Our glazing customers and the hire shops we supply keep asking for a glazing robot: a small battery crane that one person walks along with. It grips a pane by vacuum, carries it indoors and sets it in the frame. I expect to build about 150 a year and list it at around €70,000. So aim for €35,000 in parts and labour, and there is no money for big tooling.

It has to lift 990 kg at its shortest reach, and still 140 kg with the pane 2.2 m ahead of the wheels. Pane centres go up to 4 m. Panes arrive lying flat or standing on a rack. The operator must be able to stand them up, turn them in their own plane, and nudge them a few degrees every way at the opening without driving. The vacuum side must meet EN 13155, because one failure must not drop the glass. Resetting the grip for another pane size has to work without tools.

With the glass gripper off, it must pass a doorway 1.1 m wide and 2 m high, and fit a goods lift 2.6 m deep. Our delivery trailer has 1,472 kg left for the whole thing, including the gripper and a hook for ordinary lifting. Make it 24 V, charged overnight from 110 or 230 V site sockets, and let it do 3.5 km/h empty. It will stand out in the rain. The end of the crane must take the tools we already sell: their fork is 140 mm wide inside, with two 25 mm cross holes 177 mm apart.

## Design

**Carrying nearly a tonne on its own wheels**

The hard case is 990 kg on a machine that may weigh only 1,472 kg and has to drive with the load. Fixed legs would hold the load, but then the crane can't carry it. So the front axle is the tipping line, and the heaviest things go behind it: the battery in the middle, ballast at the tail and under the rear doors. The ballast is 15 plates of 6.9 kg and 5 of 24.8 kg, 227 kg in all. Two folding arms put feet about 1.0 m either side of the centre. Their rollers hang 23 mm off the floor when the arms are open, and catch a sideways lurch.

A fully slewing column is tempting, but sideways the load stands 1.71 m from the slew axis and the wheels only 0.38 m. That is 990 × 1.33 = 1,320 kg m against at most 1,605 × 0.38 = 610 kg m. I therefore slew ±9° for fine placing, and leave the big turns to the steering.

A fixed boom that reaches 2.2 m past the tyres would be 3.2 m long, too much for the lift. One moving stage would need 1.64 m of stroke out of a base section 1.38 m long. Two stages of 965 mm do it. Closed and level, the pads stand 0.79 m ahead of the front axle; fully out, 2.72 m.

The boom sections are 5 mm S355 with a flat top and a V keel, nested with 7 mm between them for nylon pads on shims. The inner one, 96 mm wide and 137 mm deep, is worst off with the boom closed. Load and head put about 8.6 kN m on it where it leaves the middle section. With a section modulus of roughly 55 cm³ that is 156 MPa, with local bending at the pads still to be added.

At 150 a year and €35,000, castings and special drives are out. Nearly all the structure is laser-cut plate, folded where it helps, and welded. The half shells of the boom are butt-welded from two lengths, none over 1.25 m, so a small press brake can fold them. Most bushes sit in turned bosses. Many of these have welds over the seats, so those seats are bored after welding. The slewing rings' seats are faced after welding too.

**What each motion asks for**

*Travel.* Laden, the machine weighs about 2.6 t, and at 3 % rolling resistance it needs 0.76 kN. A bought 2.2 kW transaxle gives 190 N m at each front wheel, or 2 × 190 / 0.228 = 1.67 kN. Two wheel motors would need a second controller and brake. The rear pair steers by a tiller, and a switch there allows traction only with the tiller part-way down.

*Luff.* The load needs 9.7 kN × 2.25 m = 22 kN m, and head and boom about 6 more. An 80 mm cylinder at 21 MPa pushes 106 kN. Its lever is 464 mm with the boom level and 373 and 364 mm at the bottom and top ends, so it gives 49, 39 and 38 kN m.

*Telescope.* A two-stage ram with 50 and 70 mm bores pushes at least 41 kN a stage. I estimate that weight and pad friction together ask 26 kN with the boom at its steepest.

*Slew.* A 40/25 cylinder pulls 16.1 kN on a 220 mm lever, 3.5 kN m. On a 5° side slope the load asks 9.7 × 1.71 × sin 5° = 1.4 kN m. The ring sees about 20 kN m of overturning, 4 × 20 / (12 × 0.24) = 28 kN in the worst of its inner M12 screws, which are class 10.9.

*Tilt.* An upright pane hangs 448 mm ahead of the tilt pin, which makes 4.4 kN m, and nearly 5 with the head. Two 20 kN screw actuators work through a knee of links with some 155 mm of leverage or more wherever a pane can stand upright, and give 6.2 kN m. Towards −96° the leverage falls to 70 mm, so the load limiter lets a heavy pane tilt beyond −70° only with the boom level or lower, and then keeps the boom from rising past level. At −70° under the steepest boom it is 126 mm, 5.0 kN m against nearly 5, so that limit has to be reworked.

*Swing.* With the pane flat, this axis lies level and 40° of swing asks 9.7 × 0.373 × sin 40° = 2.3 kN m. A 20 kN actuator has 153 mm of lever at its worse end, so 3.0 kN m.

*Rotation.* A worm gearmotor turns a toothed ring at 7:1 and gives 750 N m. That allows the centre of a 990 kg pane to lie 77 mm off the axis.

Cylinders on the head would need oil hoses along the telescope. Electric actuators need only cables, and the vacuum pump wants those anyway. Four 7 mm cables run in an energy chain with a 55 mm bend radius. Oil hoses and harnesses loop from the deck into the back of the column. The vacuum hoses hang in a bight under the tilt pin and pass through the middle of the toothed ring.

**Holding the glass**

A 400 mm pad seals on about 0.12 m². At −80 kPa and a friction of 0.5 it holds 4.8 kN on an upright pane. Four pads on a single circuit would lift the load, but one leak would drop it. I use six pads on two circuits, three each, with a reserve tank and check valve per circuit. One circuit holds 14.4 kN, twice the weight of 730 kg. But one pad may take 0.45 of the weight, so on vacuum alone the limiter allows only 4.8 / (2 × 0.45) = 5.3 kN, 540 kg, and a heavier pane is slung as well.

The pads sit on sleeves that slide on zinc-plated square tubes and are locked by star knobs.

**Putting it together and getting back in**

The chassis is welded, machined and coated, then takes transaxle, steering, ballast and stabilisers. Power pack and electrics follow, then ring, column, the boom assembled on a bench, and the head. The battery, twelve 2 V gel cells in a crate, is linked on the bench, raised through the belly and held by eight bolts. It is changed the same way. The hood lifts off two pegs, and the rear doors open by hand.

**Where it meets the brief and where it doesn't**

The model below still lacks the six pads per circuit and the stiffer yoke. It can't be released before the yoke is put right.

- 990 kg: the drives carry it at 0.79 m, but on vacuum alone it is missed at 540 kg. Each circuit needs six pads: with the weight shared as unevenly as now, the worst takes 0.45 × 3 / 6 = 0.225 of it, and at twice the load 2 × 9.7 × 0.225 = 4.4 of its 4.8 kN. They load the tip more, and their layout must still be checked. Stability is to be worked out with the heavier head and proof-loaded.
- 140 kg at 2.2 m: the load chart allows 160 kg at 2.49 m past the tyres, but must be redrawn for the heavier head; to be tested.
- Pane centre at 4 m: met, 1.37 + 3.73 × sin 58° + 0.08 = 4.6 m.
- Upright, turning, nudging: met; tilt runs from −96 to +47°, where upright asks −58 to +21°, rotation ±180°, swing ±40°, slew ±9°.
- Flat: to be tested. With tilt stopped at −70°, a heavy pane could be picked up flat only with the boom about 20° down, which brings it close to the wheels. That is why the limiter allows more tilt whenever the boom is level or lower: 20° off flat asks 9.7 × (0.448 × sin 20° + 0.033 × cos 20°) = 1.8 kN m, about 2 with the head, and 40 × 0.07 = 2.8 is there. That serves panes lying 1.0 m up; lower ones still need the boom down, and how large a pane then clears the wheels must be worked out.
- EN 13155: to be tested. A circuit holds 730 kg twice over as a sum, but its worst pad takes 0.45 of the weight and has only 1.5 in hand there, and 2 at 540 kg. All this needs dry glass and −80 kPa even at the alarm; grip on wet glass has to be measured.
- Grip reset without tools: met, by star knobs.
- Doorway and lift: met, 0.96 of 1.1 m wide, under 1.6 of 2 m high with the boom level, 2.28 of 2.6 m long.
- Mass: missed. My sum is about 1,605 kg, 9 % over. The ballast must ride in the towing van: can yours take it? That leaves 1,605 − 227 = 1,378 kg, and 94 kg for the extra pads and the stiffer yoke.
- 24 V: met, 12 × 2 V. Overnight charging: to be tested; 310 Ah at 30 A is over 10 hours from flat. The charger must be picked to suit your night, and both 110 and 230 V.
- 3.5 km/h: not shown. The transaxle must turn the wheels 41 times a minute; its ratio isn't fixed yet.
- Rain: to be tested. The relay board has an IP66 box, and a gutter runs under the hood's rear seam. The open head's units still need a rating.
- Tool fork: met; the tip plates measure 138 mm outside, with 25 mm holes 177 mm apart.
- Hook: to be tested. A jib with a 1 t hook rides on the head frame and fits the same tip. Its strength is still to be worked out.
- €35,000: not costed. Plate work, bought drives and the absence of tooling serve it.

Three more weak spots stay open. The yoke must stay open for the head frame to swing through, and I estimate up to 290 MPa at its weld corners, to be tested. That misses 345 / 2 = 172 MPa, at which twice the load doesn't bend it for good, so it must be stiffened there, and gets heavier. Its sides have only 2 mm to the head frame inside them and 4 mm to the curved links outside, so where the links run past thicker sides has to be worked out. Only its hose keeps a pad from spinning, so it needs a stop that spares the hose. And changing the battery takes trestles and a lift table: can the hire shops do that?

design.py (build123d, millimetres) builds the pieces and their assembly, and ends with product, the parts list, where each made piece names the folder of its shop programs. Part 1 of 8:

FILE: design.py
"""Battery pick-and-carry mini crane with a six-pad vacuum glazing head.

x runs rearward from the front axle, y to the machine's right. A left piece lies at -y.
"""

import math

from build123d import *


SLEW, LUFF, TILT, SWING, TURN = 7, 28, 3, -3, 28
SLEW_RANGE, LUFF_RANGE, TILT_RANGE, SWING_RANGE, TURN_RANGE = (-9, 9), (-21, 58), (-96, 47), (-40, 40), (-180, 180)
STROKE = 965
STEER_LOCK, TILLER_DROP, DOOR_SWING, ARM_SWING = 75, 75, 100, 90

# ---- Standard sizes
SIDES = (-1, 1)
CLEAR = {3: 3.4, 4: 4.5, 5: 5.5, 6: 6.6, 8: 9, 10: 11, 12: 13.5, 16: 17.5}  # ISO 273 clearance holes
PITCH = {3: 0.5, 4: 0.7, 5: 0.8, 6: 1, 8: 1.25, 10: 1.5, 12: 1.75, 16: 2, 20: 2.5}
CAP_HEAD = {3: 5.5, 4: 7, 5: 8.5, 6: 10, 8: 13, 10: 16, 12: 18}  # ISO 4762
BUTTON_HEAD = {5: 9.5, 6: 10.5, 8: 14}  # ISO 7380
HEX_HEAD = {6: (10, 4), 8: (13, 5.3), 10: (16, 6.4), 12: (18, 7.5), 16: (24, 10), 20: (30, 12.5)}  # ISO 4017: across flats, high
CLINCH = (6.4, 0.9, 8.7, 2)  # self-clinching nut M5: shank and its length, body and its height
NUT_HIGH = {10: 8.4, 16: 14.8, 20: 18}  # ISO 4032
CIRCLIP = {16: (15.2, 1), 20: (19, 1.2), 25: (23.9, 1.2)}  # DIN 471: groove, thickness
CIRCLIP_LUGS = {16: (3.7, 2.2, 1.7, 3.4, 3.3), 20: (4, 2.6, 2, 4, 3.6), 25: (4.4, 3, 2, 4, 4.2)}  # high, ring's back, hole, wide, gap
BUSH = {25: (28, 16.5, 35, 1.5), 30: (34, 26, 42, 2), 35: (39, 26, 47, 2)}  # flanged composite bush: seat, length, flange, wall
PIN_PLAY, END_PLAY, WELD_PLAY, LEAD_IN, TIGHT = 0.05, 0.2, 0.4, 1, 0.03  # tight: a roller bearing's seat; a ball bearing takes a third
PIN_FLOAT, TOOL_PLAY, RUBBER_GRIP = 0.5, 0.3, 0.3  # a pin's end float in a welded fork; play of the hand pins; a rubber part's oversize
FORK_ROOM = 2  # for a welded fork's errors and its paint, wherever a circlip, an eye or a flagged pin must fit it
FORK_SHIM = {16: (16.1, 22, 1.5), 20: (20.1, 28, 1.5), 25: (25.1, 35, 3)}  # DIN 988, under a circlip or linch pin; picked to take up what the fork leaves of that room
PIN_HEAD, PIN_COLLAR, PIN_TAIL = 5, 8, 4  # head height; head over the shank's diameter; shank beyond the groove
END_BOLT, END_WASHER, END_TAPPED, END_DRILLED = (12, 20), (13, 37, 3), 23, 28  # ISO 7093 washer on a pin's end
LINCH_D, LINCH_HEAD, LINCH_WIRE, LINCH_AT, LINCH_TAIL = 6, (10.5, 9), 2.5, 8.5, 14  # the linch pin stands 3 clear of a welded fork
BOSS_D, BOSS_BORE = 42, 26  # the tube of all 25 mm pivots
STUD_D, STUD_COLLAR, STUD_RISE, STUD_SPIGOT, EYE_W = 20, 36, 23.5, (24, 10), 25  # stud for a cylinder's or actuator's eye
EYE_RISE = STUD_RISE + 0.5 + EYE_W / 2
R_CLIP_D, R_CLIP_L, R_CLIP_HOLE, R_CLIP_AT, R_CLIP_TAIL = 4, 78, 4.5, 2.2, 10  # DIN 11024; its hole in the pin, beyond the grip and from the end
SEAM_GAP, RELIEF = 0.05, 0.6
SEAT_CUT, SEAT_W, PILOT_PLAY = 2, 50, 0.1  # a slewing ring's seat is faced so deep and so wide after welding, which leaves its pilot
TOOLING_D, TOOLING_PCD = 6.6, 184  # two holes within a pilot hold the plate while its seat is faced

# ---- Wheels and axles
TYRE_D, TYRE_W, TREAD_BLOCKS, TREAD_DEEP = 456, 178, 36, 10  # 18x7-8
RIM_R, RIM_FLANGE_R, RIM_HALF, WHEEL_OFFSET, DISC_T = 104, 127, 62, 30, 5
WHEEL_PCD, WHEEL_PILOT, HUB_FLANGE_D, HUB_FLANGE_T = 100, 62, 128, 14
AXLE_Z, WHEELBASE, FRONT_WHEEL_Y, REAR_WHEEL_Y = TYRE_D / 2, 1680, 381, 135
WHEEL_HOLES = [(WHEEL_PCD / 2 * math.cos(a), WHEEL_PCD / 2 * math.sin(a)) for a in map(math.radians, range(15, 360, 90))]
AXLE_TUBE_D, AXLE_TUBE_END, HALF_SHAFT_D, AXLE_FLANGE = 70, 385, 35, (150, 116, 16)
AXLE_SHIM_T = 2  # picked from 1 to 3 to suit the welded width between the rails
AXLE_BOLTS = [(x, z) for x in (-56, 56) for z in (-40, 40)]
MOTOR_AT, MOTOR_D, GEARCASE_HALF = (70, 117), 150, 60  # traction motor, from the axle

# ---- Chassis
FRONT_X, WALL_X, BULKHEAD_X, DECK_END_X, TAIL_X, WALL_T = -200, 250, 1312, 1895, 2050, 10
BELLY_Z, BELLY_T, BELLY_Y = 178, 6, 292
FLOOR_Z = BELLY_Z + BELLY_T
FRONT_DECK_Z, MUDGUARD_T, MUDGUARD_Y, MUDGUARD_KNEE, MUDGUARD_LIP = 471, 5, 440, -88, (-205, 388)
RAIL_TOP = FRONT_DECK_Z - MUDGUARD_T
REAR_DECK_Z, DECK_T = 584, 12
DECK_UNDER = REAR_DECK_Z - DECK_T
RAIL_Y, RAIL_T = 250, 8
RAIL_IN = RAIL_Y - RAIL_T
TOWER_X, TOWER_Z, SLEW_PLATE_T = (600, 1098), 704, 30
RAIL = [(-190, 205), (-110, 205), (-85, 160, 10), (-37, 160), (-37, 265, 37), (37, 265, 37), (37, 160), (85, 160, 10), (130, BELLY_Z), (260, BELLY_Z), (260, FLOOR_Z),
        (BULKHEAD_X, FLOOR_Z), (BULKHEAD_X, DECK_UNDER), (1290, 600), (TOWER_X[1], 600, 4), (TOWER_X[1], TOWER_Z), (TOWER_X[0], TOWER_Z), (TOWER_X[0], RAIL_TOP, 4), (-80, RAIL_TOP), (-190, 385)]
RAIL_PORT, PORT_D, PORT_R = (670, 650), 60, 25  # cable way into the side bays
MOTOR_PORT = (20, 412, 300, 56, 25)  # cable way in the cross wall: y, z, wide, high, corner
FRONT_PLATE_Z = (205, 380)
WING = [(RAIL_Y, 165), (400, 165, 15), (MUDGUARD_Y, 330), (MUDGUARD_Y, RAIL_TOP), (RAIL_Y, RAIL_TOP)]
WING_T = 20  # takes the stabiliser's lugs: 6 kN on a foot is 20 kN in each
BODY_Y, SKIRT_T, SKIRT_KNEES = 360, 3, (350, 280)
SKIRT_TOP = [(BULKHEAD_X, 462), (930, 462), (700, 498), (567, 498), (567, FRONT_DECK_Z), (WALL_X + WALL_T, FRONT_DECK_Z)]
TAIL_Y, BEAM_T, BEAM_UNDER = 239, 6, 470
BEAM_PLAN = [(1323, BODY_Y), (1612, 312), (1840, TAIL_Y), (TAIL_X, TAIL_Y)]
TAIL_EDGE = [(2008, 277), (1980, 365), (1915, 465)]  # follows the sweep of the steered tyres
BALLAST_ROD, BALLAST_ROD_D, BALLAST_HOLE, BALLAST_SLOT = (1950, 520), 24, 24.5, (2003, 470, 130, 40)
TAIL_BALLAST_T, TAIL_BALLAST_COUNT, TAIL_BALLAST_TOP = 30, 15, 590
TAKE_UP_AT, TAKE_UP = (1950, 562), (10, 30)  # a screw in each cheek takes up the 16 that the plates' tolerance and paint may need
ROD_HANDLE, ROD_HANDLE_TURN = (85, 45, 7), 20  # folding loop on the ballast rod's left end: wide, high, wire
HOOD_BALLAST, HOOD_BALLAST_T, HOOD_BALLAST_COUNT = (1325, 1555, 296, 276), 25, 5  # x from, x to, half width there
HOOD_BALLAST_BOLTS = [(1440, s * 200) for s in SIDES]
BALLAST_SWITCH = (-9.5, 20.5)  # its face and its end, from its lock nut; the face lies just under the tail plate's
TAIL_SWITCH = ((TAIL_BALLAST_COUNT - 1) / 2 * TAIL_BALLAST_T, BALLAST_ROD[1])  # y and z: it sees the plate that is hung last
HOOD_SWITCH, BALLAST_BRACKET_FOOT = (128, REAR_DECK_Z + (HOOD_BALLAST_COUNT - 0.5) * HOOD_BALLAST_T), (670, 700)  # it sees the top plate; its bracket's weld on the door post
RIB_UNDER, RIB_T = 500, 12
HARNESS_Y, HARNESS_Z, HARNESS_HOLE = 222, 545, 30
DECK_GLAND, RIB_GLAND = (1612, 0), (1550, 530)  # the tiller's cables come up under the doors, clear of the foot's sweep
RELIEF_X, RELIEF_CLAMP, RELIEF_CABLES = 1080, (30, 66, 26), ((-26, 6), (-13, 10), (16, 14))  # takes the pull of the crane's three cables: long, wide, high; y and diameter
OVAL_AT, OVAL = (70, 80), (140, 70)  # down the mudguard's slope, across; size
FRONT_EYE, REAR_EYE = (205, 405), (1425, 545)

# ---- Steering and tiller
TAPER_BORE, TAPER_OD, TAPER_T, TAPER_CUP = 40, 68, 19, 14.5  # taper roller bearing 32008
HOUSING_D, HOUSING_Z, HOUSING_SEAT, SEAL_T, COLLAR_D = 90, (465, 596), 28, 8, 52
CARRIER_Z, CARRIER_T, CARRIER_HALF, CARRIER_Y, CARRIER_CHEEK_T = 440, 15, 150, 34, 12
KINGPIN_SEAT_D, KINGPIN_TOP, KEY = 30, 677, (8, 7, 40, 4, 3.3)  # key DIN 6885: wide, high, long, shaft and hub depth
TILLER_HUB_Z, KEY_Z = (587, 647), 617
STOP_PIN_R, STOP_PIN_D, STOP_PIN_LENGTH = 58, 20, 45
REAR_AXLE_D, HUB_IN_Y, HUB_D, BEARING = 35, 60, 70, (25, 52, 15)  # ball bearing 6205
HUB_LENGTH, HUB_PILOT = REAR_WHEEL_Y + WHEEL_OFFSET - HUB_IN_Y, 15
TILLER_PIVOT, TILLER_TUBE, TILLER_TAIL, TILLER_LENGTH = (168, 640), (50, 3), 28, 470  # pivot from the kingpin
FOOT_T, FOOT_PLATE_T, FOOT_PLATE_X = 8, 6, 80  # the cables enter the foot ahead of its plate
FOOT_TOP = TILLER_PIVOT[1] + TILLER_TUBE[0] / 2 * math.tan(math.radians(TILLER_DROP / 2))  # the lowered tiller meets the plate's edge
FOOT_CHEEK = [(-18, 600, 5), (-18, 645, 5), (32, FOOT_TOP), (146, FOOT_TOP), (160, 666, 10), (190, 662, 15), (200, 630), (228, 620, 10), (228, 595, 10), (150, 595), (130, 600)]
TILLER_SWITCH, SWITCH_GAP, SWITCH_BRACKET_T = (55, 39), 2, 6  # from the pivot, and from upright: it sees the tube from 12 to 66 degrees, where alone the tiller drives
STRUT_FOOT, STRUT_TOP, STRUT_Y, STRUT = (215, 608), (45, 210), -39.7, (245, 80, 18, 8, 122)  # gas spring: length, stroke, tube, rod, body
STOP_BUTTON_X, HEAD_SCREW_Z = 105, 445
GRIP_D, GRIP_SWEEP, GRIP = 32, 11, [(10, 32), (140, 50), (180, 135), (140, 205), (70, 205)]  # the loops are swept back

# ---- Covers
COVER_T, COVER_R, COVER_TOP, COVER_EAVE, COVER_INSET = 2, 2, 736, 698, 60
COVER_Y = BODY_Y + COVER_T
HOOD_X, HOOD_RIDGE, HOOD_BROW, NOSE_X, NOSE_Z, NOSE_Y = 565, 495, (310, 696), 111, (510, 550), (180, 277)
HOOD_SHOULDER_X, HOOD_CORNER_X = 285, 200
HOOD_PEG, PEG_D, PEG_HIGH, PEG_TIP = (230, 335), 12, 20, 6  # the hood drops over two tapered pegs, which let it tilt as it is lifted
PANEL_X = (567, 1098)
PANEL_HEM = [(PANEL_X[0], 473), (700, 473), (930, 437), (PANEL_X[1], 437)]
PANEL_SCREWS, PANEL_TOP_SCREWS = [(600, 485), (812, 467), (1015, 449)], [(960, 215), (1060, 215)]
PANEL_WASHER = (5.3, 15, 1.2)  # ISO 7093
GUTTER, GUTTER_T = (50, 24, 590), 3  # under the seam behind the hood: wide, high, long; it empties beside the shelf
DRAINS = [(x, s * y) for x, y in ((580, 270), (640, 200)) for s in SIDES]  # in the belly
HATCH = [(660, 686, 10), (892, 686, 10), (892, 500, 10), (660, 528, 10)]
HATCH_LAP, HATCH_HINGE, HATCH_KNOB = 14, (658, 605), (850, 592)
DOOR_X, DOOR_CREASE_X, DOOR_END, DOOR_SILL, DOOR_NOTCH = 1102, 1330, (1634, 305), 587, (1240, 45)
HINGE_X, HINGE_Z, HINGE_LEAF, HINGE_HOLES = 1100, (492, 655), (25, 46, 6), [(17, -13), (17, 13)]
DOOR_HANDLE, HOOD_HANDLE, HANDLE_SPAN, HANDLE_RISE = (1470, 110), 455, 110, 34
LATCH_AT, LATCH_PAD_T, LATCH_GAP, POST_T = (1578, 60), 10, 1.5, 5
POST_X, POST_Y, POST_RAMP = (-26, 18), (74, 100), 30  # its shoulders slope, and lift the latch of a door that is pushed shut
SLEW_COVER, SLEW_COVER_Z = [(600, -95), (600, -262), (634, -296), (800, -296), (835, -200), (742, -95)], (791, 810)

# ---- Stabilisers: x along the arm, z along its leaning pivot
ARM_PIVOT, ARM_LEAN, ARM_HALF, ARM_T, ARM_TOP_T, LUG_T = (300, 385, 275), 15, 88, 5, 8, 12
ARM_Y, ARM_LENGTH = BOSS_D / 2 + ARM_T, 680
ARM_TOP, LUG_PLAY = ARM_HALF - ARM_TOP_T, 2
LUG_Z, LOCK_TOP = ARM_HALF + LUG_PLAY + LUG_T / 2, ARM_HALF + 2 * (LUG_PLAY + LUG_T)
ROLLER_AT, ROLLER_D, ROLLER_W, FORK_T = (540, -72), 85, 30, 8
ARM_SIDE = [(-12, -84, 8), (60, -84), (478, -30), (505, -14), (600, 11), (ARM_LENGTH, 32, 10), (ARM_LENGTH, ARM_TOP), (-12, ARM_TOP)]
ARM_WINDOW = [(105, -25, 22), (250, -28, 10)]
JACK_AT, JACK_BOSS, JACK_DROP, JACK_FOOT_D, JACK_LENGTH, JACK_RIB_T = (635, 55), 70, 125, 100, 235, 5
ARM_EAR_X, LOCK_R, LOCK_EDGE, PLUNGER_PIN, PLUNGER_TRAVEL = 27, 58, 13, 10, 8  # the plunger rides on the arm, and drops into a quadrant on the chassis
LOCK_BRACKET = (42, 76, 108, 25)  # along the arm: its nose, the front and the back of its foot; its width
LUG_FOOT, LUG_TAIL = (28, 55), (135, 18)  # a lug's weld on the wing, outboard and inboard of the pin; the upper lug runs on along the skirt: to x, from y

# ---- Under the covers
CELL, CELL_POST, CELL_PLAY, CLAMP_D = (198, 101, 345), (55, 20), 0.4, 20  # 2 V cell; its posts from the middle, and their height
BATTERY_X, SPONGE_T, SPONGE_SET = 980, 6, 1.8  # sponge pads and sleeves take up the cells' tolerances; they are pressed in so far
CELL_X = [BATTERY_X + k * (CELL[0] + CELL_PLAY) for k in (-1, 0, 1)]
CELL_Y = [(k - 1.5) * (CELL[1] + CELL_PLAY) for k in range(4)]
CRATE_X, CRATE_Y = [reach + size / 2 + SPONGE_T - SPONGE_SET for reach, size in ((CELL_X[2] - BATTERY_X, CELL[0]), (CELL_Y[3], CELL[1]))]  # half the inside of the battery's crate
CRATE_T, CRATE_TOP, CRATE_FLOOR, WELL = 3, 555, (654, 490, 10), (624, 434, 4)  # the crate rises through the well in the belly
GUIDE, PACKING, PACKING_Z = (25, 10, WELL[0]), (180, 250), 340
CRATE_BOLTS = [(x, s * (WELL[1] + GUIDE[0]) / 2) for s in SIDES for x in range(-270, 271, 180)]
CLAMP_Z, CLAMP_SCREW, CLAMP_SLOT = BELLY_Z + CELL[2] + SPONGE_T - SPONGE_SET + CLAMP_D / 2, (8, 20), 10
PACK_AT, PACK_BOLTS = (370, 0), [(-45, 0), (45, 0)]
TANK_AT, TANK_CAPS, TANK_CAP_D, TANK_CAP_Z = (35, 91), [(416, 100), (416, 153)], 44, 480  # y and z on the pack; return filter and filler, which stand through the shelf
VALVE_AT, VALVE_BOLTS, VALVE_SECTIONS = (550, 0), [(0, -100), (0, 100)], (-65, 0, 65)  # slew, luff, telescope
SHELF_X, SHELF_Y, SHELF_T, SHELF_PORT = (275, 595), 280, 6, (520, 25, 110, 100, 20)
SHELF_Z, OIL_PORT = RAIL_TOP + SHELF_T, (TANK_CAPS[0][0], 127, 80, 112, 22)
SHELF_SCREWS = [(x, s * 265) for x in (300, 540) for s in SIDES]
EAR, EAR_T = 14, 5  # mounting ears of the boxed units
UNITS = {"Traction controller": (365, -165, 130, 165, 70), "Pump controller": (365, 5, 130, 125, 60), "Safety controller": (520, -145, 100, 190, 45),
         "Main contactor": (324, 125, 60, 55, 75), "Main fuse": (365, 205, 110, 36, 40), "Fuse box": (385, 252, 110, 40, 40), "Level sensor": (430, -264, 50, 28, 25)}  # x, y, length, width, height
CHARGER, ISOLATOR, INLET, EARTH = (870, 648, 250, 120, 70), (790, 600, 70, 70, 65), (1150, 505, 60, 50, 50), (1255, 495)  # x and z on a rail
CHARGE_FUSE, CONNECTOR, BATTERY_PLUG = (790, 535, 60, 30, 35), (628, 580, 70, 44, 30), 40  # the battery's connector stands upright inside the right rail
HANDSET, HANDSET_PLAY, POCKET, POCKET_WALL = (76, 200, 44), 1, (-100, -20, 8), 3  # stowed behind the right door; its pocket from and to, and how far off the back plate
BOARD_AT, BOARD, BOARD_T, STANDOFF = (526, 172), (110, 130), 1.6, 10
BOARD_PLUGS = {"supply": (-38, 42), "contactor": (-38, -5), "valves": (-5, -52), "controller": (27, -52), "stop loop": (40, 30), "radio loop": (40, 0)}
BOARD_HOLES = [(i * (BOARD[0] / 2 - 5), j * (BOARD[1] / 2 - 5)) for i in SIDES for j in SIDES]
RELAY_BOX, BOX_WALL, BOX_POST, GLAND_Z, GLAND_LENGTH = (134, 154, 67), 3, 10, 48, 20
BOX_POSTS = [(i * (RELAY_BOX[0] / 2 - 6), j * (RELAY_BOX[1] / 2 - 6)) for i in SIDES for j in SIDES]
BOX_EARS = [(0, s * (RELAY_BOX[1] + EAR) / 2) for s in SIDES]
BOX_GLANDS = {"supply": (90, 44), "contactor": (90, 20), "valves": (-90, 22), "controller": (-90, 46), "stop loop": (0, -20), "radio loop": (0, -50)}  # the way it faces, and where in that wall

# ---- Slew
SLEW_X, PEDESTAL_D, PEDESTAL_BORE, PEDESTAL_H = 920, 290, 160, 25
SLEW_DECK_Z = TOWER_Z + SLEW_PLATE_T
RING_BORE, RING_RACE, RING_D, RING_H, RING_STEP, RING_PCD, RING_BOLTS = 210, 292, 380, 45, 5, (240, 350), 12
RING_Z = SLEW_DECK_Z + PEDESTAL_H
RING_PILOT, RING_TAPPED = 4, 30
TURNTABLE_Z, TURNTABLE_T = RING_Z + RING_STEP + RING_H - SEAT_CUT, 20
SLEW_ANCHOR, SLEW_NOSE = (690, -224), (690, 90)
SLEW_RAM = dict(tube=50, bore=40, rod=25, pin=20, eye=40, wide=EYE_W, closed=277, stroke=75, length=239)  # its stroke ends are the slew's stops
SLEW_PORTS, SLEW_SWITCH = (46, 118), (1075, -140)
SLEW_VALVE, BANJOS, BANJO_LENGTH = (880, -228, 62), [(s * 15, 0) for s in SIDES], 100  # x, y and height of the lock valve

# ---- Column
BOOM_PIN, BARREL_PIN, MAIN_PIN_D = (1458, 1368), (1200, 968), 35
MAIN_WASHER, MAIN_SHIM = (13.5, 44, 4), (35.1, 45, 2)  # DIN 440; DIN 988, picked from 0 to 4 to suit the welded column, inside its cheeks and under the washer
COLUMN_Z, COLUMN_BASE_T, COLUMN_X, COLUMN_Y = TURNTABLE_Z + TURNTABLE_T, 12, (707, 1230), 112
CHEEK_Z = COLUMN_Z + COLUMN_BASE_T
CHEEK_IN, CHEEK_T, CHEEK_NOSE_Z, CHEEK_R, DOUBLER_T, FLANGE_T = 76.5, 8, 895, 42, 5, 6
CHEEK_OUT = CHEEK_IN + CHEEK_T
LOW_WINDOW = [(925, 995, 32), (1085, 995, 30), (1060, 903, 30), (955, 903, 40)]
HIGH_WINDOW = [(1138, 1064, 10), (1290, 1064, 15), (1335, 1165, 12), (1290, 1165, 20), (1138, 1105, 12)]
DOUBLER = [(905, 846), (1214, 846), (1306, 1030), (925, 1030), (815, 940, 110)]
PIN_PAD = [(1100, 854), (1208, 854), (1287, 1012), (1179, 1012)]
TOP_DOUBLER = [(*BOOM_PIN, 36), (1425, 1292, 6), (1350, 1300, 8)]
FLANGE_END_X, FLANGE_END_Z, BACK_PLATE_Z = 1330, 1300, (975, 1260)
HOSE_PORT = (0.7, 110, 70)  # in the back plate: share of its length, long, wide
COLUMN_BOLTS = [(SLEW_X + x, y) for x in (-100, 100) for y in (-45, 45)]
TOWER_AT, TOWER_D, TOWER_TIERS, BRACKET_T = (1385, -142, 1295), 70, (48, 36, 36, 10), 3
TOWER_SCREWS = [(1368, 1255), (1398, 1255)]
RADIO_COVER, RADIO_DEEP, RADIO_AT = [(1130, 950), (1272, 950), (1335, 1076), (1335, 1185), (1165, 1185), (1130, 1158)], 60, (1235, 1112, 120, 76, 40)
RADIO_POSTS = [(1150, 1045), (1300, 1045)]
LIFT_RAM = dict(tube=90, bore=80, rod=50, pin=MAIN_PIN_D, eye=64, wide=2 * (CHEEK_IN - PIN_FLOAT - MAIN_SHIM[2] - BUSH[MAIN_PIN_D][3]), closed=828, stroke=612, length=758)
LIFT_EYE = (52, 56, 30)  # the rod's eye: diameter, width between its bushes' flanges, pin

# ---- Boom: from its pin, -x toward the tip, all sections drawn in
BOOM_T, BOOM_R, BOOM_GAP, BOOM_TOP, BOOM_HALF, KEEL_Z, KEEL_ANGLE, RAKE = 5, 8, 7, 160, 72, -30, 35, 12
BOOM_STEP = BOOM_T + BOOM_GAP
BOOM_REAR, BOOM_MOUTH = (-45, -55, -140), (-1425, -1455, -1465)  # base, middle, inner; the mouth at its top edge
BOOM_BUTT = (-230, -260, -280)  # the brake is shorter than the boom, so each shell has a tail butt-welded on
PAD_PLAY, SHIM_T, PAD_SCREW = 0.3, 1, (5, 10)  # the shim under each mouth pad is picked from 0.5 to 2.5 to leave that play, and changed as the pad wears
PAD_T = BOOM_GAP - PAD_PLAY - SHIM_T
KEEL_PAD, WEAR_PAD = (120, 52, (-36, -12, 12, 36)), (56, 36, (-17, 17))  # long, wide, pegs
KEEL_PAD_BACK, WEAR_PAD_BACK, SIDE_PAD_DOWN = 68, 33, 46  # behind the mouth; under the next section's top
ADJUSTER_Z, ADJUSTER, ADJUSTER_NUT = 48, (20, 25, 1.5), (30, 10)  # brass screws that centre the middle section: thread, long, pitch; their lock nuts
SHOE_T, SHOE_SIDE_T, PUCK_T = BOOM_GAP - PAD_PLAY, BOOM_GAP - 1, BOOM_GAP - 1.5  # the load keeps a tail up on its shoes; beside and under it is room for a welded box's errors
SHOE, SHOE_SCREW, SHOE_PEG_AT, SHOE_BACK = (70, 38, 26, (-22, 0, 22)), (5, 8), 24, 40  # on the tails' top corners: long, top leg, side leg, pegs
PUCK_D, PUCK_SPIGOT, PUCK_PRESS, PUCK_BACK = 32, 16, 0.08, 35
KEEL_STRAP, STRAP_T = (-58, 342, 64), 6  # doubles the base section's keel from the mouth to behind the rod lugs
BAND_W = 24  # hoop round the middle section's mouth
RAM_Z, RAM_PINS, RAM_BLOCK, RAM_ACCESS = 70, (-11, -115, -1185), 44, 36
TRUNNION, TRUNNION_SCREW = (30, 22), (8, 25)  # plain pin through a section's wall into the ram, flush outside: diameter, long
TELE_ROD, TELE_STAGE, TELE_BARREL, TELE_GLAND, TELE_PISTON = 32, (50, 60), (70, 80), 30, 25
HEEL_T, EAR_Y, HEEL_BOSS_D = 12, 48, 52
HEEL_EAR = [(-33, -30, 0), (0, 0, 36), (5, 105, 26), (-33, 140, 0)]
ROD_PIN, ROD_LUG_Y = (-1185, -60), 32
ROD_LUG = [(-1250, -8), (-1250, -76, 6), (-1190, -96, 30), (-1140, -50, 40), (-1065, -8)]
COLLAR_LENGTH, LIFT_LUG_X, LIFT_PAD = 95, -440, (200, 116, 10)  # the pad takes the lifting lug's pull out to the webs
NOSE_T, NOSE_HALF, NOSE_SPAN = 25, 69, (-160, 12)  # thick enough to lead the tip plates' moment into the whole section; along its rake, from the section's top
TIP_PINS, TOOL_PIN_D, TIP_T = ((-1531, 133), (-1572, -39)), 25, 12
TRAY_Y, TRAY, TRAY_Z, TRAY_X, TRAY_BRACKETS = 100, (50, 40, 2), 35, (-1360, -140), (-290, -1185)
CARRIER_TUBE, CARRIER_TUBE_Z, CARRIER_TUBE_X, CARRIER_BOLTS = (50, 40, 2), 161, (-1465, -190), (-1440, -1370)
CHAIN_X, CHAIN_END, CHAIN_AXIS, CHAIN_PLUG = (-1235, -270), (50, 40, 30), 16, (22, 15)  # the energy chain's brackets in the tray and in the carrier tube
CHAIN_D, CHAIN_W, CHAIN_CABLE_D, HEAD_HARNESS_D = 24, 36, 7, 14  # the harness lies still; four thin cables take its place in the chain
CHAIN_SCREWS = [(0, s * 14) for s in SIDES]
UNIT_PAD_T = 6  # gives a unit's screws their thread on a thin wall
BOOM_SENSOR, DRAW_WIRE = (-72, 92, 80, 80, 60), (84, 108)  # angle and length sensor, on the right web; y and z of its wire

# ---- Head frame, in the inner section's coordinates
FRAME_IN, FRAME_T, FRAME_TOP, FRAME_NOSE_Z, FRAME_WEB_T = 70, 8, 388, 198, 6
FRAME_OUT = FRAME_IN + FRAME_T
TILT_PIN, LINK_PIN, ACTUATOR_PIN = (-1797, 95), (-1658, 146), (-586, 320)
FRAME_SIDE = [(*TILT_PIN, 36), (-1712, 38, -50), (-1655, -25, -40), (*TIP_PINS[1], 35), (-1468, 140, -28), (-790, 230, 30), (-585, 308, 24), (-583, FRAME_TOP - 22, 22),
              (-1050, FRAME_TOP - 60, 60), (-1300, 312, 0), (-1530, 512, -250), (-1580, 218, 40)]
FRAME_WINDOWS = [[(-1262, 240, 8), (-1160, 240, 8), (-1160, 312, 8), (-1262, 285, 8)], [(-1130, 232, 8), (-1012, 232, 8), (-1012, 318, 8), (-1130, 318, 8)],
                 [(-872, 232, 8), (-795, 232, 20), (-625, 300, 8), (-625, 355, 8), (-872, 355, 8)]]
FLOOR_FROM, FLOOR_LENGTH, FLOOR_RISE = (-1500, 169), 660, 2.6  # the floor runs through the frame's neck as its lower flange
FRAME_ROOF_X, FRAME_NOSE_X, FRAME_TIE, HOOP_X, HOOP_TOP = (-845, -590), (-1605, -1530), (-1600, 35), -1055, 433
TILT_ACTUATOR = dict(tube=62, bore=50, rod=30, pin=30, eye=50, wide=36, closed=850, stroke=495, length=815)
ACTUATOR_Y, CURVED_LINK, STRAIGHT_LINK, LINK_T, LINK_W, LINK_BOW = 35, 280, 213, 10, 46, 25
CURVED_Y, STRAIGHT_Y = 104, 54
KNEE_D, KNEE_BUSH, SPACER = TILT_ACTUATOR["pin"], 34, (38, 3.6, 16.5)  # spacer tube: diameter, wall, length
VACUUM_Y, VACUUM_PORT_Z = 34, 17  # each circuit's valve and filter stand in a row under the tilt actuators
VACUUM_UNITS = {"Vacuum pump": (560, [0], 160, 120, 58), "Vacuum alarm": (390, [-44], 76, 46, 36), "Vacuum valve": (235, [-VACUUM_Y, VACUUM_Y], 70, 50, 36),
                "Vacuum filter": (70, [-VACUUM_Y, VACUUM_Y], 55, 44, 36)}  # along the floor, across it, size
PUMP_PORTS, LINE_PORTS = [(-1, 42), (-1, 18)], [(end, end * 13) for end in SIDES]  # end and y: beside the screws, and out of line, so that a hose is bent into them
RESERVE_TANK, RESERVE_X, RESERVE_Y, RESERVE_PORTS = (100, 420), -835, (140, 245), (-18, 18)  # on the frame's right side
RESERVE_FOOT, RESERVE_SCREWS = (90, 40, 8), [(s * 35, 0) for s in SIDES]
TANK_SHELF_Z, TANK_SHELF_T = 206, 6
HEAD_CONTROLLER, LAMP_X, LAMP_Z, LAMP = (-942, 234, 76, 62, 24), -942, (286, 326, 366), (64, 22, 12)  # the right lamps stand a place higher, over the tanks
GAUGE_X, GAUGE_Z, GAUGE_D, GAUGE_BLOCK, GAUGE_THREAD = (-1245, -1172), 257, 63, (170, 76, 20), 13.16  # G1/4
GAUGE_BLOCK_X, GAUGE_SCREWS = sum(GAUGE_X) / 2, [(-74, -28), (65, -28)]
ELBOW_RISE, ELBOW_REACH = 12.5, 14  # the gauges' hose fittings

# ---- Hook jib, stowed on the head frame
JIB_TRAY_X, JIB_TRAY_Y, JIB_TRAY_T, JIB_TRAY_SIDE = (-895, -560), 86, 3, 422
JIB_TRAY_SCREWS = [(x, s * 45) for x in (-825, -620) for s in SIDES]
JIB_PINS, JIB_PIVOTS, JIB_SETTINGS = ((-672, 418), (-600, 580)), ((-730, 520), (-815, 470)), (-28, 30)
JIB_CHEEK = [(-850, 401, 10), (-655, 411, 20), (-570, 470, -55), (*JIB_PINS[1], 36), (-835, 510, 25)]
JIB_NOSE, JIB_Y, JIB_T, JIB_DISC = (-1330, 480), 30, 5, (100, 10)
JIB_BOX_X, JIB_LIP_X, JIB_KNEE = -1140, -1195, (-950, 505)  # the back ends behind the stowed hook, which lies on the belly's lip
HOOK_EYE, HOOK_SLEEVE, HOOK_WASHER = (42, 25.5), (25, 4), (17, 30, 3)  # diameter and bore; the bolt clamps a sleeve of that diameter and wall, and not the webs
JIB_BACK = [(-745, 553), JIB_KNEE, (JIB_BOX_X, JIB_KNEE[1])]
JIB_WEB = [(*JIB_PIVOTS[0], 36), (*JIB_KNEE, 0), (*JIB_NOSE, 38), (JIB_LIP_X, HOOP_TOP, 0), (-815, 469, 36)]

# ---- Yoke and rotator: from the tilt pin, -x toward the pane
YOKE_IN, YOKE_T, YOKE_LINK, SWING_X, TURN_Z = 80, 20, (-20, 225), -75, 33
YOKE_OUT = YOKE_IN + YOKE_T
TONGUE_Z, TONGUE_T, TONGUE_BACK = (-95, 160), 25, -24  # the frame's nose swings through the open yoke, so its sides and tongues alone take a swung pane's racking and torque
SWING_EYE_Z, SWING_LEVER, SWING_ANCHOR, ARM_PLATE_T = 266, 200, (545, -240), 20
LEVER_CLOCK = 8  # the lever leans forward, so that the actuator has as much leverage at one end of the swing as at the other
LEVER_AT = (SWING_X - SWING_LEVER * math.sin(math.radians(LEVER_CLOCK)), -SWING_LEVER * math.cos(math.radians(LEVER_CLOCK)))
YOKE_TOP, CLEVIS_GAP = SWING_EYE_Z + EYE_RISE, 31
YOKE_SIDE = [(40, TONGUE_Z[0], 10), (40, 70, 20), (30, 100, 20), (30, YOKE_TOP), (-52, YOKE_TOP), (-52, 202), (-65, TONGUE_Z[1] + TONGUE_T), (-65, 150), (-40, 120, 20), (-40, -35, 20), (-65, -62), (-65, TONGUE_Z[0])]
SWING_ARM = [(-18, 72, 6), (16, 72, 6), (16, YOKE_OUT), (-55, YOKE_OUT), (-115, 30, 20), (-115, -115, 20), (55, -290), (580, -290, 10), (580, -205, 10), (170, -160, 60), (16, -120, 6), (16, -72, 6), (-18, -72, 6)]
SWING_ACTUATOR = dict(tube=56, bore=44, rod=28, pin=20, eye=40, wide=EYE_W, closed=510, stroke=275, length=480)
GUARD_X, GUARD_Y, GUARD_Z, GUARD_T = (60, 480), -290, 222, 3
SPINE = (60, 5)  # square tube behind the drive plate, which takes the swing levers' torque to the ribs
PLATE_X, PLATE_T, RIB_Z, NECK_TOP, PLATE_BORE = -200, 10, 78, 295, 150  # x and thickness at the ring's seat
GEAR_MODULE, GEAR_TEETH, PINION_TEETH, GEAR_FACE, BACKLASH, PINION_ANGLE = 3, 126, 18, 35, 0.2, 13
GEAR_X, GEAR_BORE, GEAR_RACE, GEAR_H, GEAR_STEP, GEAR_PCD, GEAR_BOLTS = -250, 190, 272, 42, 8, (230, 310), 8
PINION_CENTRES = GEAR_MODULE * (GEAR_TEETH + PINION_TEETH) / 2
PINION_BORE, PINION_HUB, PINION_KEY = 25, (44, 17), (8, 7, 50, 4, 3.3)  # the hub lengthens the key
WORM_BOX, WORM_OFFSET, WORM_MOTOR = (110, 130, 90), 50, (100, 250)
WORM_SPIGOT, WORM_BOLTS = (70, 4), [(i * 17, j * 47) for i in SIDES for j in SIDES]  # the spigot sets the gears' centres, and the screws lie clear of the ring's teeth
TERMINAL_BOX = (-160, TURN_Z, 100, 62, 75)  # y and z on the back of the drive plate

# ---- Pad cross: x as on the yoke, y along the beams
HUB_PLATE_D, HUB_PLATE_T, FACE_PLATE_T = 350, 8, 6
BEAM, BEAM_OFFSET, BEAM_SPAN = (70, 3), 50, (-918, 60)
CROSS_X = GEAR_X - HUB_PLATE_T - BEAM[0] / 2
BEAM_HOLES = [330, 430, 530, 630, 730, 800]
NUT_STRIP, STRIP_OVER = (20, 10), 15  # tapped flat bar inside a tube's row of holes
KNOB_STUD, END_STOP, END_STOP_IN = (10, 20), (6, 12), 9  # a screw at each tube's end keeps a loosened sleeve on
SLEEVE_PLAY = 1  # a side; the knob draws a sleeve's rear wall against its tube
SLEEVE, LONG_SLEEVE, SHORT_SLEEVE, UPRIGHT_AT, SUPPORT_AT = (80, 4), 150, 70, 630, 330
UPRIGHT, UPRIGHT_END, UPRIGHT_HOLES = (45, 3), 443, range(395, 160, -39)
HOLDER, HOLDER_LENGTH, HOLDER_AT = (55, 4), 60, ((239, -356), (395, -278))  # left and right upright: on the short, on the long tube
STEM_D, STEM_LENGTH, STEM_THREAD, STEM_FRONT = 36, 110, 16, -350
PAD_D, PAD_FACE_X, PAD_BALL_X, PAD_PLATE_D, PAD_RIBS, BALL_D, PAD_TILT = 400, -448, -400, 320, 30, 24, 5.9
MANIFOLD, MANIFOLD_AT = (70, 30, 25), 190  # three-way hose block on each beam


# ======================================================================== sketch and feature helpers
def polar(r, angle):
    return r * math.cos(math.radians(angle)), r * math.sin(math.radians(angle))


def tan(angle):
    return math.tan(math.radians(angle))


def closed_face(bits):
    """A face from corners in order; each is a point, a bevel's two ends, or an arc's three points."""
    edges = []
    for bit, following in zip(bits, bits[1:] + bits[:1]):
        if len(bit) > 1:
            edges.append(Edge.make_three_point_arc(*bit) if len(bit) == 3 else Edge.make_line(*bit))
        if (bit[-1] - following[0]).length > 1e-5:
            edges.append(Edge.make_line(bit[-1], following[0]))
    return Face(Wire(edges))


def cornered(points, radii):
    bits = []
    for k, (corner, r) in enumerate(zip(points, radii)):
        u, v = (points[k - 1] - corner).normalized(), (points[(k + 1) % len(points)] - corner).normalized()
        half = math.radians(u.get_angle(v)) / 2
        back = r / math.tan(half) if r > 0 else -r
        crown = [corner + (u + v).normalized() * (r / math.sin(half) - r)] if r > 0 else []
        bits.append([corner + u * back, *crown, corner + v * back] if r else [corner])
    return closed_face(bits)


def outline(points):
    """A polygon. A point's third number rounds that corner, or bevels it if it is negative."""
    return cornered([Vector(*p[:2]) for p in points], [p[2] if len(p) > 2 else 0 for p in points])


def wrapped(circles):
    """The outline that a belt takes round circles (x, y, r); a negative r is a hollow."""
    centres = [Vector(*c[:2]) for c in circles]
    if sum(a.cross(b).Z for a, b in zip(centres, centres[1:] + centres[:1])) < 0:
        return wrapped(circles[::-1])
    normals = []
    for a, b in zip(circles, circles[1:] + circles[:1]):
        normals.append(math.atan2(b[1] - a[1], b[0] - a[0]) - math.acos((a[2] - b[2]) / math.dist(a[:2], b[:2])))
    bits = []
    for k, (centre, (_, _, r)) in enumerate(zip(centres, circles)):
        sweep = (normals[k] - normals[k - 1]) % math.tau - math.tau * (r < 0)
        bits.append([centre + Vector(*polar(r, math.degrees(normals[k - 1] + sweep * f))) for f in (0, 0.5, 1)] if r else [centre])
    return closed_face(bits)


def rectangle(x0, x1, y0, y1, r=0):
    return outline([(x0, y0, r), (x1, y0, r), (x1, y1, r), (x0, y1, r)])


def both_sides(half):
    """An outline that is symmetric about its x axis, from its half."""
    return half + [(p[0], -p[1], *p[2:]) for p in half[::-1]]


def bolt_circle(pcd, count, first=0, centre=(0, 0)):
    return [(centre[0] + x, centre[1] + y) for x, y in (polar(pcd / 2, first + 360 * k / count) for k in range(count))]


def holes(d, *spots):
    with Locations(*spots):
        Circle(d / 2, mode=Mode.SUBTRACT)


def ring_seat(bore):
    """The band that is faced round the pilot for a slewing ring of that bore."""
    Circle(bore / 2 - PILOT_PLAY + SEAT_W)
    Circle(bore / 2 - PILOT_PLAY, mode=Mode.SUBTRACT)


def at(origin, axis, x_dir=None):
    """The place of a piece whose z lies along the axis."""
    return Plane(origin=origin, x_dir=x_dir, z_dir=axis).location


def block(xs, ys, zs, r=0, mode=Mode.ADD):
    """A box between those limits, with its upright edges rounded."""
    add(Solid.extrude(Pos(0, 0, min(zs)) * rectangle(*sorted(xs), *sorted(ys), r), (0, 0, abs(zs[1] - zs[0]))), mode=mode)


def rods(d, spans, mode=Mode.ADD):
    """Round bosses, each from one point to another."""
    add([Solid.make_cylinder(d / 2, (Vector(b) - Vector(a)).length, Plane(a, z_dir=Vector(b) - Vector(a))) for a, b in spans], mode=mode)


def bores(d, spans):
    rods(d, spans, Mode.SUBTRACT)


def upright(spots, z0, z1):
    return [((x, y, z0), (x, y, z1)) for x, y in spots]


def crosswise(spots, y0, y1):
    return [((x, y0, z), (x, y1, z)) for x, z in spots]


def lengthwise(x0, x1, y=0, z=0):
    return [((x0, y, z), (x1, y, z))]


def turned(profile, mode=Mode.ADD):
    """Revolves a profile (r, z) about z."""
    revolve(Plane.XZ * outline(profile), Axis.Z, mode=mode)


def hexagon(flats, z0, z1, mode=Mode.ADD):
    extrude(Pos(0, 0, z0) * outline(bolt_circle(flats / math.cos(math.pi / 6), 6)), z1 - z0, dir=(0, 0, 1), mode=mode)


def wire(d, points, r, mode=Mode.ADD):
    """Round stock bent through the points."""
    path = Wire.make_polygon(points, close=False)
    path = path.fillet_2d(r, [v for v in path.vertices() if min((Vector(v) - Vector(p)).length for p in (points[0], points[-1])) > 1e-6])
    add(Solid.sweep(Face(Wire.make_circle(d / 2, Plane(path @ 0, z_dir=path % 0))), path), mode=mode)

def folded(facets, t, r, inward, beside=()):
    """Sheet of thickness t, folded at radius r. facets: its flat faces on one side, as corners (a fourth number rounds one); each hangs on the first
    one before it that shares an edge. inward: where the metal lies from the first. Other shared edges, also with the facets beside it, are corner welds."""
    loops = [[(Vector(*p[:3]), p[3] if len(p) > 3 else 0) for p in facet] for facet in [*facets, *beside]]
    edges = lambda loop: [(a[0], b[0]) for a, b in zip(loop, loop[1:] + loop[:1])]
    normal = lambda loop: sum((a.cross(b) for a, b in edges(loop)), Vector()).normalized()
    same = lambda e, f: (e[0] - f[0]).length + (e[1] - f[1]).length < 0.01
    if normal(loops[0]).dot(Vector(inward)) > 0:
        loops[0].reverse()
    trims, bends = {}, []
    for j in range(1, len(loops)):
        if any(same(e, f) for loop in loops[:j] for e in edges(loop) for f in edges(loops[j])):
            loops[j].reverse()
        shared = [(i, a, b) for i in range(min(j, len(facets))) for a, e in enumerate(edges(loops[i])) for b, f in enumerate(edges(loops[j])) if same(e, f[::-1])]
        for k, (i, a, b) in enumerate(shared):
            start, end = edges(loops[i])[a]
            angle, convex = normal(loops[i]).get_angle(normal(loops[j])), normal(loops[i]).cross(normal(loops[j])).dot(end - start) > 0
            is_bend = k == 0 and j < len(facets)
            trims[i, a] = trims[j, b] = (r + t * convex) * tan(angle / 2) if is_bend else t * tan(angle / 2) + SEAM_GAP
            bends += [(i, a, j, b, angle, convex)] * is_bend
    flats = []
    for i, loop in enumerate(loops[:len(facets)]):
        ways = [(b - a).normalized() for a, b in edges(loop)]
        flats.append([p + (ways[k] * trims.get((i, (k - 1) % len(loop)), 0) - ways[k - 1] * trims.get((i, k), 0)) / ways[k - 1].cross(ways[k]).dot(normal(loop)) for k, (p, _) in enumerate(loop)])
    with BuildPart() as sheet:
        for flat, loop in zip(flats, loops):
            extrude(cornered(flat, [radius for _, radius in loop]), t, dir=-normal(loop))
        for i, a, j, b, angle, convex in bends:
            start, end, n, m = flats[i][a], flats[i][(a + 1) % len(flats[i])], normal(loops[i]), len(flats[i])
            way = (end - start).normalized()
            low = max(RELIEF * ((i, (a - 1) % m) in trims), (flats[j][(b + 1) % len(flats[j])] - start).dot(way))
            high = min((end - start).length - RELIEF * ((i, (a + 1) % m) in trims), (flats[j][b] - start).dot(way))
            strip = Face(Wire.make_polygon([start + way * low, start + way * high, start + way * high - n * t, start + way * low - n * t]))
            revolve(strip, Axis(start - n * (r + t), way) if convex else Axis(start + n * r, -way), angle)
    return sheet.part


def strip(section, y0, y1):
    """The facets of a folded strip with that section (x, z)."""
    return [[(a[0], y0, a[1]), (b[0], y0, b[1]), (b[0], y1, b[1]), (a[0], y1, a[1])] for a, b in zip(section, section[1:])]


def fence(plan, z0, z1):
    """The facets of an upright wall with that plan (x, y)."""
    return [[(*a, z0), (*b, z0), (*b, z1), (*a, z1)] for a, b in zip(plan, plan[1:])]


def opposite(facets):
    return [[(p[0], -p[1], *p[2:]) for p in facet] for facet in facets]


def square_tube(size, wall, high=None):
    """The section of a cold-formed tube."""
    high = high or size
    return rectangle(-size / 2, size / 2, -high / 2, high / 2, 2 * wall) - rectangle(wall - size / 2, size / 2 - wall, wall - high / 2, high / 2 - wall, wall)


def gear_outline(teeth, first=0):
    """Involute teeth of 20 degrees, with a tooth at the angle first."""
    pitch = GEAR_MODULE * teeth / 2
    base, root, tip = pitch * math.cos(math.radians(20)), pitch - 1.25 * GEAR_MODULE, pitch + GEAR_MODULE
    involute = lambda r: math.tan(math.acos(min(base / r, 1))) - math.acos(min(base / r, 1))
    half = lambda r: math.degrees((math.pi * GEAR_MODULE - BACKLASH) / 4 / pitch + involute(pitch) - involute(r))
    radii, bits = (max(base, root), pitch, tip), []
    for k in range(teeth):
        point = lambda r, side: Vector(*polar(r, first + 360 * k / teeth + side * half(r)))
        bits += [[point(root, -1)]] * (root < base) + [[point(r, -1) for r in radii], [point(r, 1) for r in radii[::-1]]] + [[point(root, 1)]] * (root < base)
    return closed_face(bits)


# ======================================================================== standard parts
def shank(d, length):
    turned([(0, 0), (d / 2, 0), (d / 2, -length, -min(0.6, 0.12 * d)), (0, -length)])


def make_cap_screw(d, length):
    with BuildPart() as screw:
        shank(d, length)
        turned([(0, 0), (CAP_HEAD[d] / 2, 0), (CAP_HEAD[d] / 2, d, -0.09 * d), (0, d)])
        hexagon(0.8 * d, 0.45 * d, d, Mode.SUBTRACT)
    return screw.part


def make_button_screw(d, length):
    with BuildPart() as screw:
        shank(d, length)
        turned([(0, 0), (BUTTON_HEAD[d] / 2, 0), (BUTTON_HEAD[d] / 2, 0.1 * d), (0.6 * d, 0.55 * d, 0.4 * d), (0, 0.55 * d)])
        hexagon(0.62 * d, 0.2 * d, d, Mode.SUBTRACT)
    return screw.part


def make_hex_bolt(d, length):
    with BuildPart() as bolt:
        shank(d, length)
        hexagon(HEX_HEAD[d][0], 0, HEX_HEAD[d][1])
    return bolt.part


def make_set_screw(d, length):
    with BuildPart() as screw:
        shank(d, length)
        hexagon(d / 2, -0.6 * d, 0, Mode.SUBTRACT)
    return screw.part


def make_nut(d, locking=False):
    with BuildPart() as nut:
        hexagon(HEX_HEAD[d][0], 0, NUT_HIGH[d])
        if locking:
            turned([(0, NUT_HIGH[d]), (0.7 * d, NUT_HIGH[d]), (0.6 * d, NUT_HIGH[d] + 0.3 * d), (0, NUT_HIGH[d] + 0.3 * d)])
        Hole(d / 2)
    return nut.part


def make_clinch_nut():
    shank_d, deep, body, high = CLINCH
    with BuildPart() as nut:
        turned([(2.5, -deep), (shank_d / 2, -deep), (shank_d / 2, 0), (body / 2, 0), (body / 2, high), (2.5, high)])
    return nut.part


def make_cable_bush():
    """Lines a hole that cables or hoses pass."""
    r = HARNESS_HOLE / 2
    with BuildPart() as bush:
        turned([(r - 3, 3, 1), (r + 3, 3, 1), (r + 3, 0), (r, 0), (r, -4), (r + RUBBER_GRIP, -4), (r - 1, -8), (r - 3, -8)])
    return bush.part


def make_harness_clamp():
    """Hangs under z = 0 on one screw."""
    long, wide, high = RELIEF_CLAMP
    with BuildPart() as clamp:
        block((-long / 2, long / 2), (-wide / 2, wide / 2), (-high, 0), 3)
        for y, d in RELIEF_CABLES:
            bores(d, [((-long, y, -high / 2), (long, y, -high / 2))])
        bores(CLEAR[8], upright([(0, 0)], -high, 0))
    return clamp.part


def make_edge_trim(wide, high, r, t):
    """Rubber channel round a cable way in a plate of thickness t."""
    way = lambda more: rectangle(-wide / 2 - more, wide / 2 + more, -high / 2 - more, high / 2 + more, r + more)
    with BuildPart() as trim:
        extrude(way(4) - way(-1.5), 1.5, dir=(0, 0, 1))
        extrude(way(RUBBER_GRIP / 2) - way(-1.5), t, dir=(0, 0, -1))
    return trim.part


def make_ring(bore, outside, high):
    """A washer, a seal or a ring of a ball bearing."""
    with BuildPart() as ring:
        turned([(bore / 2, 0), (outside / 2, 0), (outside / 2, high), (bore / 2, high)])
    return ring.part


def make_circlip(d):
    (groove, t), (lug, back, hole, wide, gap) = CIRCLIP[d], CIRCLIP_LUGS[d]
    inner, apart = groove / 2, (gap + wide) / 2
    with BuildPart() as ring:
        with BuildSketch() as flat:
            with Locations((0, 0.2 * back)):
                Circle(inner + 0.8 * back)
            with Locations(*[(s * apart, -0.6 * inner) for s in SIDES]):
                Rectangle(wide, inner + lug, align=(Align.CENTER, Align.MAX))
            Circle(inner + lug, mode=Mode.INTERSECT)
            Circle(inner, mode=Mode.SUBTRACT)
            Rectangle(gap, inner + 2 * lug, align=(Align.CENTER, Align.MAX), mode=Mode.SUBTRACT)
            fillet(flat.vertices(), 0.15 * back)
            holes(hole, *[(s * apart, -math.sqrt((inner + lug - hole) ** 2 - apart ** 2)) for s in SIDES])
        extrude(amount=t)
    return ring.part


def make_r_clip():
    """As it sits on a pin along z, with its straight leg along x."""
    grip, loop, bend, y = (STUD_D + R_CLIP_D) / 2 + 0.05, 2.4 * R_CLIP_D, 2 * R_CLIP_D, 3.2 * R_CLIP_D
    x = math.sqrt((grip + bend) ** 2 - y ** 2)
    back = -x - math.sqrt((bend + loop) ** 2 - (y - loop) ** 2)
    f, g, tip = loop / (loop + bend), grip / (grip + bend), R_CLIP_L + back - loop - R_CLIP_D / 2
    with BuildPart() as clip:
        with BuildLine() as path:
            Line((tip, 0), (back, 0))
            a = TangentArc((back, 0), (back + f * (-x - back), loop + f * (y - loop)), tangent=(-1, 0))
            b = TangentArc(a @ 1, (-g * x, g * y), tangent=a % 1)
            c = TangentArc(b @ 1, (g * x, g * y), tangent=b % 1)
            TangentArc(c @ 1, (x + 0.77 * bend, y - 0.64 * bend), tangent=c % 1)  # the lip
        with BuildSketch(Plane((tip, 0, 0), z_dir=(-1, 0, 0))):
            Circle(R_CLIP_D / 2)
        sweep(path=path.line)
        chamfer(clip.faces().filter_by(Plane.YZ).sort_by(Axis.X)[-1].edges(), 0.2 * R_CLIP_D)
    return clip.part


def make_thin_nut():
    with BuildPart() as nut:
        hexagon(ADJUSTER_NUT[0], 0, ADJUSTER_NUT[1])
        Hole(ADJUSTER[0] / 2)
    return nut.part


def make_handle_bolt():
    """An end bolt with a loop that folds flat; the ballast rod is drawn by it."""
    wide, high, d = ROD_HANDLE
    x, y, z = (wide - d) / 2, d - high, 8
    with BuildPart() as bolt:
        shank(*END_BOLT)
        turned([(0, 0), (12, 0), (12, 2 * z, -2), (0, 2 * z)])
        wire(d, [(-5, 0, z), (-x, 0, z), (-x, y, z), (x, y, z), (x, 0, z), (5, 0, z)], 8)
    return bolt.part


def make_eye_bolt():
    with BuildPart() as bolt:
        shank(6, 12)
        turned([(0, 0), (6, 0), (6, 3), (3, 6), (0, 6)])
        rods(16, crosswise([(0, 12)], -2.5, 2.5))
        bores(8, crosswise([(0, 12)], -2.5, 2.5))
    return bolt.part


def make_elbow():
    """A swivelling push-in elbow; the hose leaves along x."""
    with BuildPart() as elbow:
        shank(GAUGE_THREAD, 7)
        hexagon(14, 0, 5)
        rods(9, upright([(0, 0)], 5, ELBOW_RISE + 4.2))
        rods(8, lengthwise(0, ELBOW_REACH, z=ELBOW_RISE))
        bores(4, lengthwise(0, ELBOW_REACH, z=ELBOW_RISE))
        bores(3, upright([(0, 0)], -7, ELBOW_RISE))
    return elbow.part


def make_chain_end():
    long, wide, high = CHAIN_END
    with BuildPart() as bracket:
        block((-long / 2, long / 2), (-wide / 2, wide / 2), (0, high), 3)
        rods(CHAIN_PLUG[0], lengthwise(-long / 2 - CHAIN_PLUG[1], 0, z=CHAIN_AXIS))
        bores(5, upright(CHAIN_SCREWS, 0, 8))
    return bracket.part


def make_bush(d):
    seat, length, flange, wall = BUSH[d]
    with BuildPart() as bush:
        turned([(d / 2, wall), (flange / 2, wall), (flange / 2, 0), (seat / 2, 0), (seat / 2, wall - length, -0.4), (d / 2, wall - length)])
    return bush.part


def make_key(wide, high, long, *_):
    with BuildPart() as key:
        with BuildSketch(Plane.YZ):
            SlotOverall(long, wide, rotation=90)
        extrude(amount=high)
    return key.part


def make_round_bar(d, length):
    with BuildPart() as bar:
        Cylinder(d / 2, length, align=(Align.CENTER, Align.CENTER, Align.MIN))
    return bar.part


def make_unit_pad(size):
    with BuildPart() as pad:
        with BuildSketch():
            RectangleRounded(size[0] + 2 * EAR, 24, 4)
            holes(5, *unit_ears(size))
        extrude(amount=-UNIT_PAD_T)
    return pad.part


def make_linch_pin():
    """Goes along z through a shaft along x."""
    top, (head, high) = TOOL_PIN_D / 2, LINCH_HEAD
    with BuildPart() as pin:
        turned([(0, top + high), (head / 2, top + high, 2), (head / 2, top), (LINCH_D / 2, top), (LINCH_D / 2, top - 36, -1), (0, top - 36)])
        bores(LINCH_WIRE, crosswise([(0, top + high / 2)], -head, head))
    return pin.part


def make_linch_ring():
    """Springs over the shaft's end, and lies against the pin."""
    top, half = (TOOL_PIN_D + LINCH_HEAD[1]) / 2, TOOL_PIN_D / 2 + 8
    low = ((LINCH_D + LINCH_WIRE) / 2 + 0.1, -(TOOL_PIN_D + LINCH_WIRE) / 2 - 0.2)
    with BuildPart() as ring:
        wire(LINCH_WIRE, [(0, -1, top), (0, -half, top), (low[0], -half, low[1]), (low[0], half, low[1]), (0, half, top), (0, 1, top)], 7)
    return ring.part


def make_star_knob():
    with BuildPart() as knob:
        with BuildSketch(Plane.XY.offset(17)):
            Circle(25)
            holes(17, *bolt_circle(57, 7))
        extrude(amount=15)
        turned([(0, 0), (9, 0), (9, 17), (0, 17)])
        shank(*KNOB_STUD)
    return knob.part


def make_plunger_body():
    with BuildPart() as body:
        hexagon(19, 0, 8)
        shank(16, LUG_T)
        Hole(PLUNGER_PIN / 2 + 0.05)
        bores(12, upright([(0, 0)], -6, 4))
    return body.part


def make_plunger_pin():
    with BuildPart() as pin:
        r, tip = PLUNGER_PIN / 2, -LUG_T - PLUNGER_TRAVEL
        turned([(0, tip), (r, tip, -0.6), (r, -6), (5.9, -6), (5.9, PLUNGER_TRAVEL / -2), (r, PLUNGER_TRAVEL / -2), (r, 8), (8, 8), (8, 18, 2), (14, 22, 2), (14, 29, 4), (0, 29)])
    return pin.part


def make_standoff(d, flats, length, stud):
    with BuildPart() as standoff:
        hexagon(flats, 0, length)
        shank(d, stud)
        bores(d, upright([(0, 0)], length - 2.4 * d, length))
    return standoff.part


def make_handle():
    with BuildPart() as handle:
        with BuildSketch(Plane.XZ):
            add(outline([(-62, 0), (62, 0), (58, HANDLE_RISE, 10), (-58, HANDLE_RISE, 10)]))
            add(outline([(-48, 0), (48, 0), (46, HANDLE_RISE - 10, 5), (-46, HANDLE_RISE - 10, 5)]), mode=Mode.SUBTRACT)
        extrude(amount=9, both=True)
        bores(6, upright([(s * HANDLE_SPAN / 2, 0) for s in SIDES], 0, 14))
    return handle.part
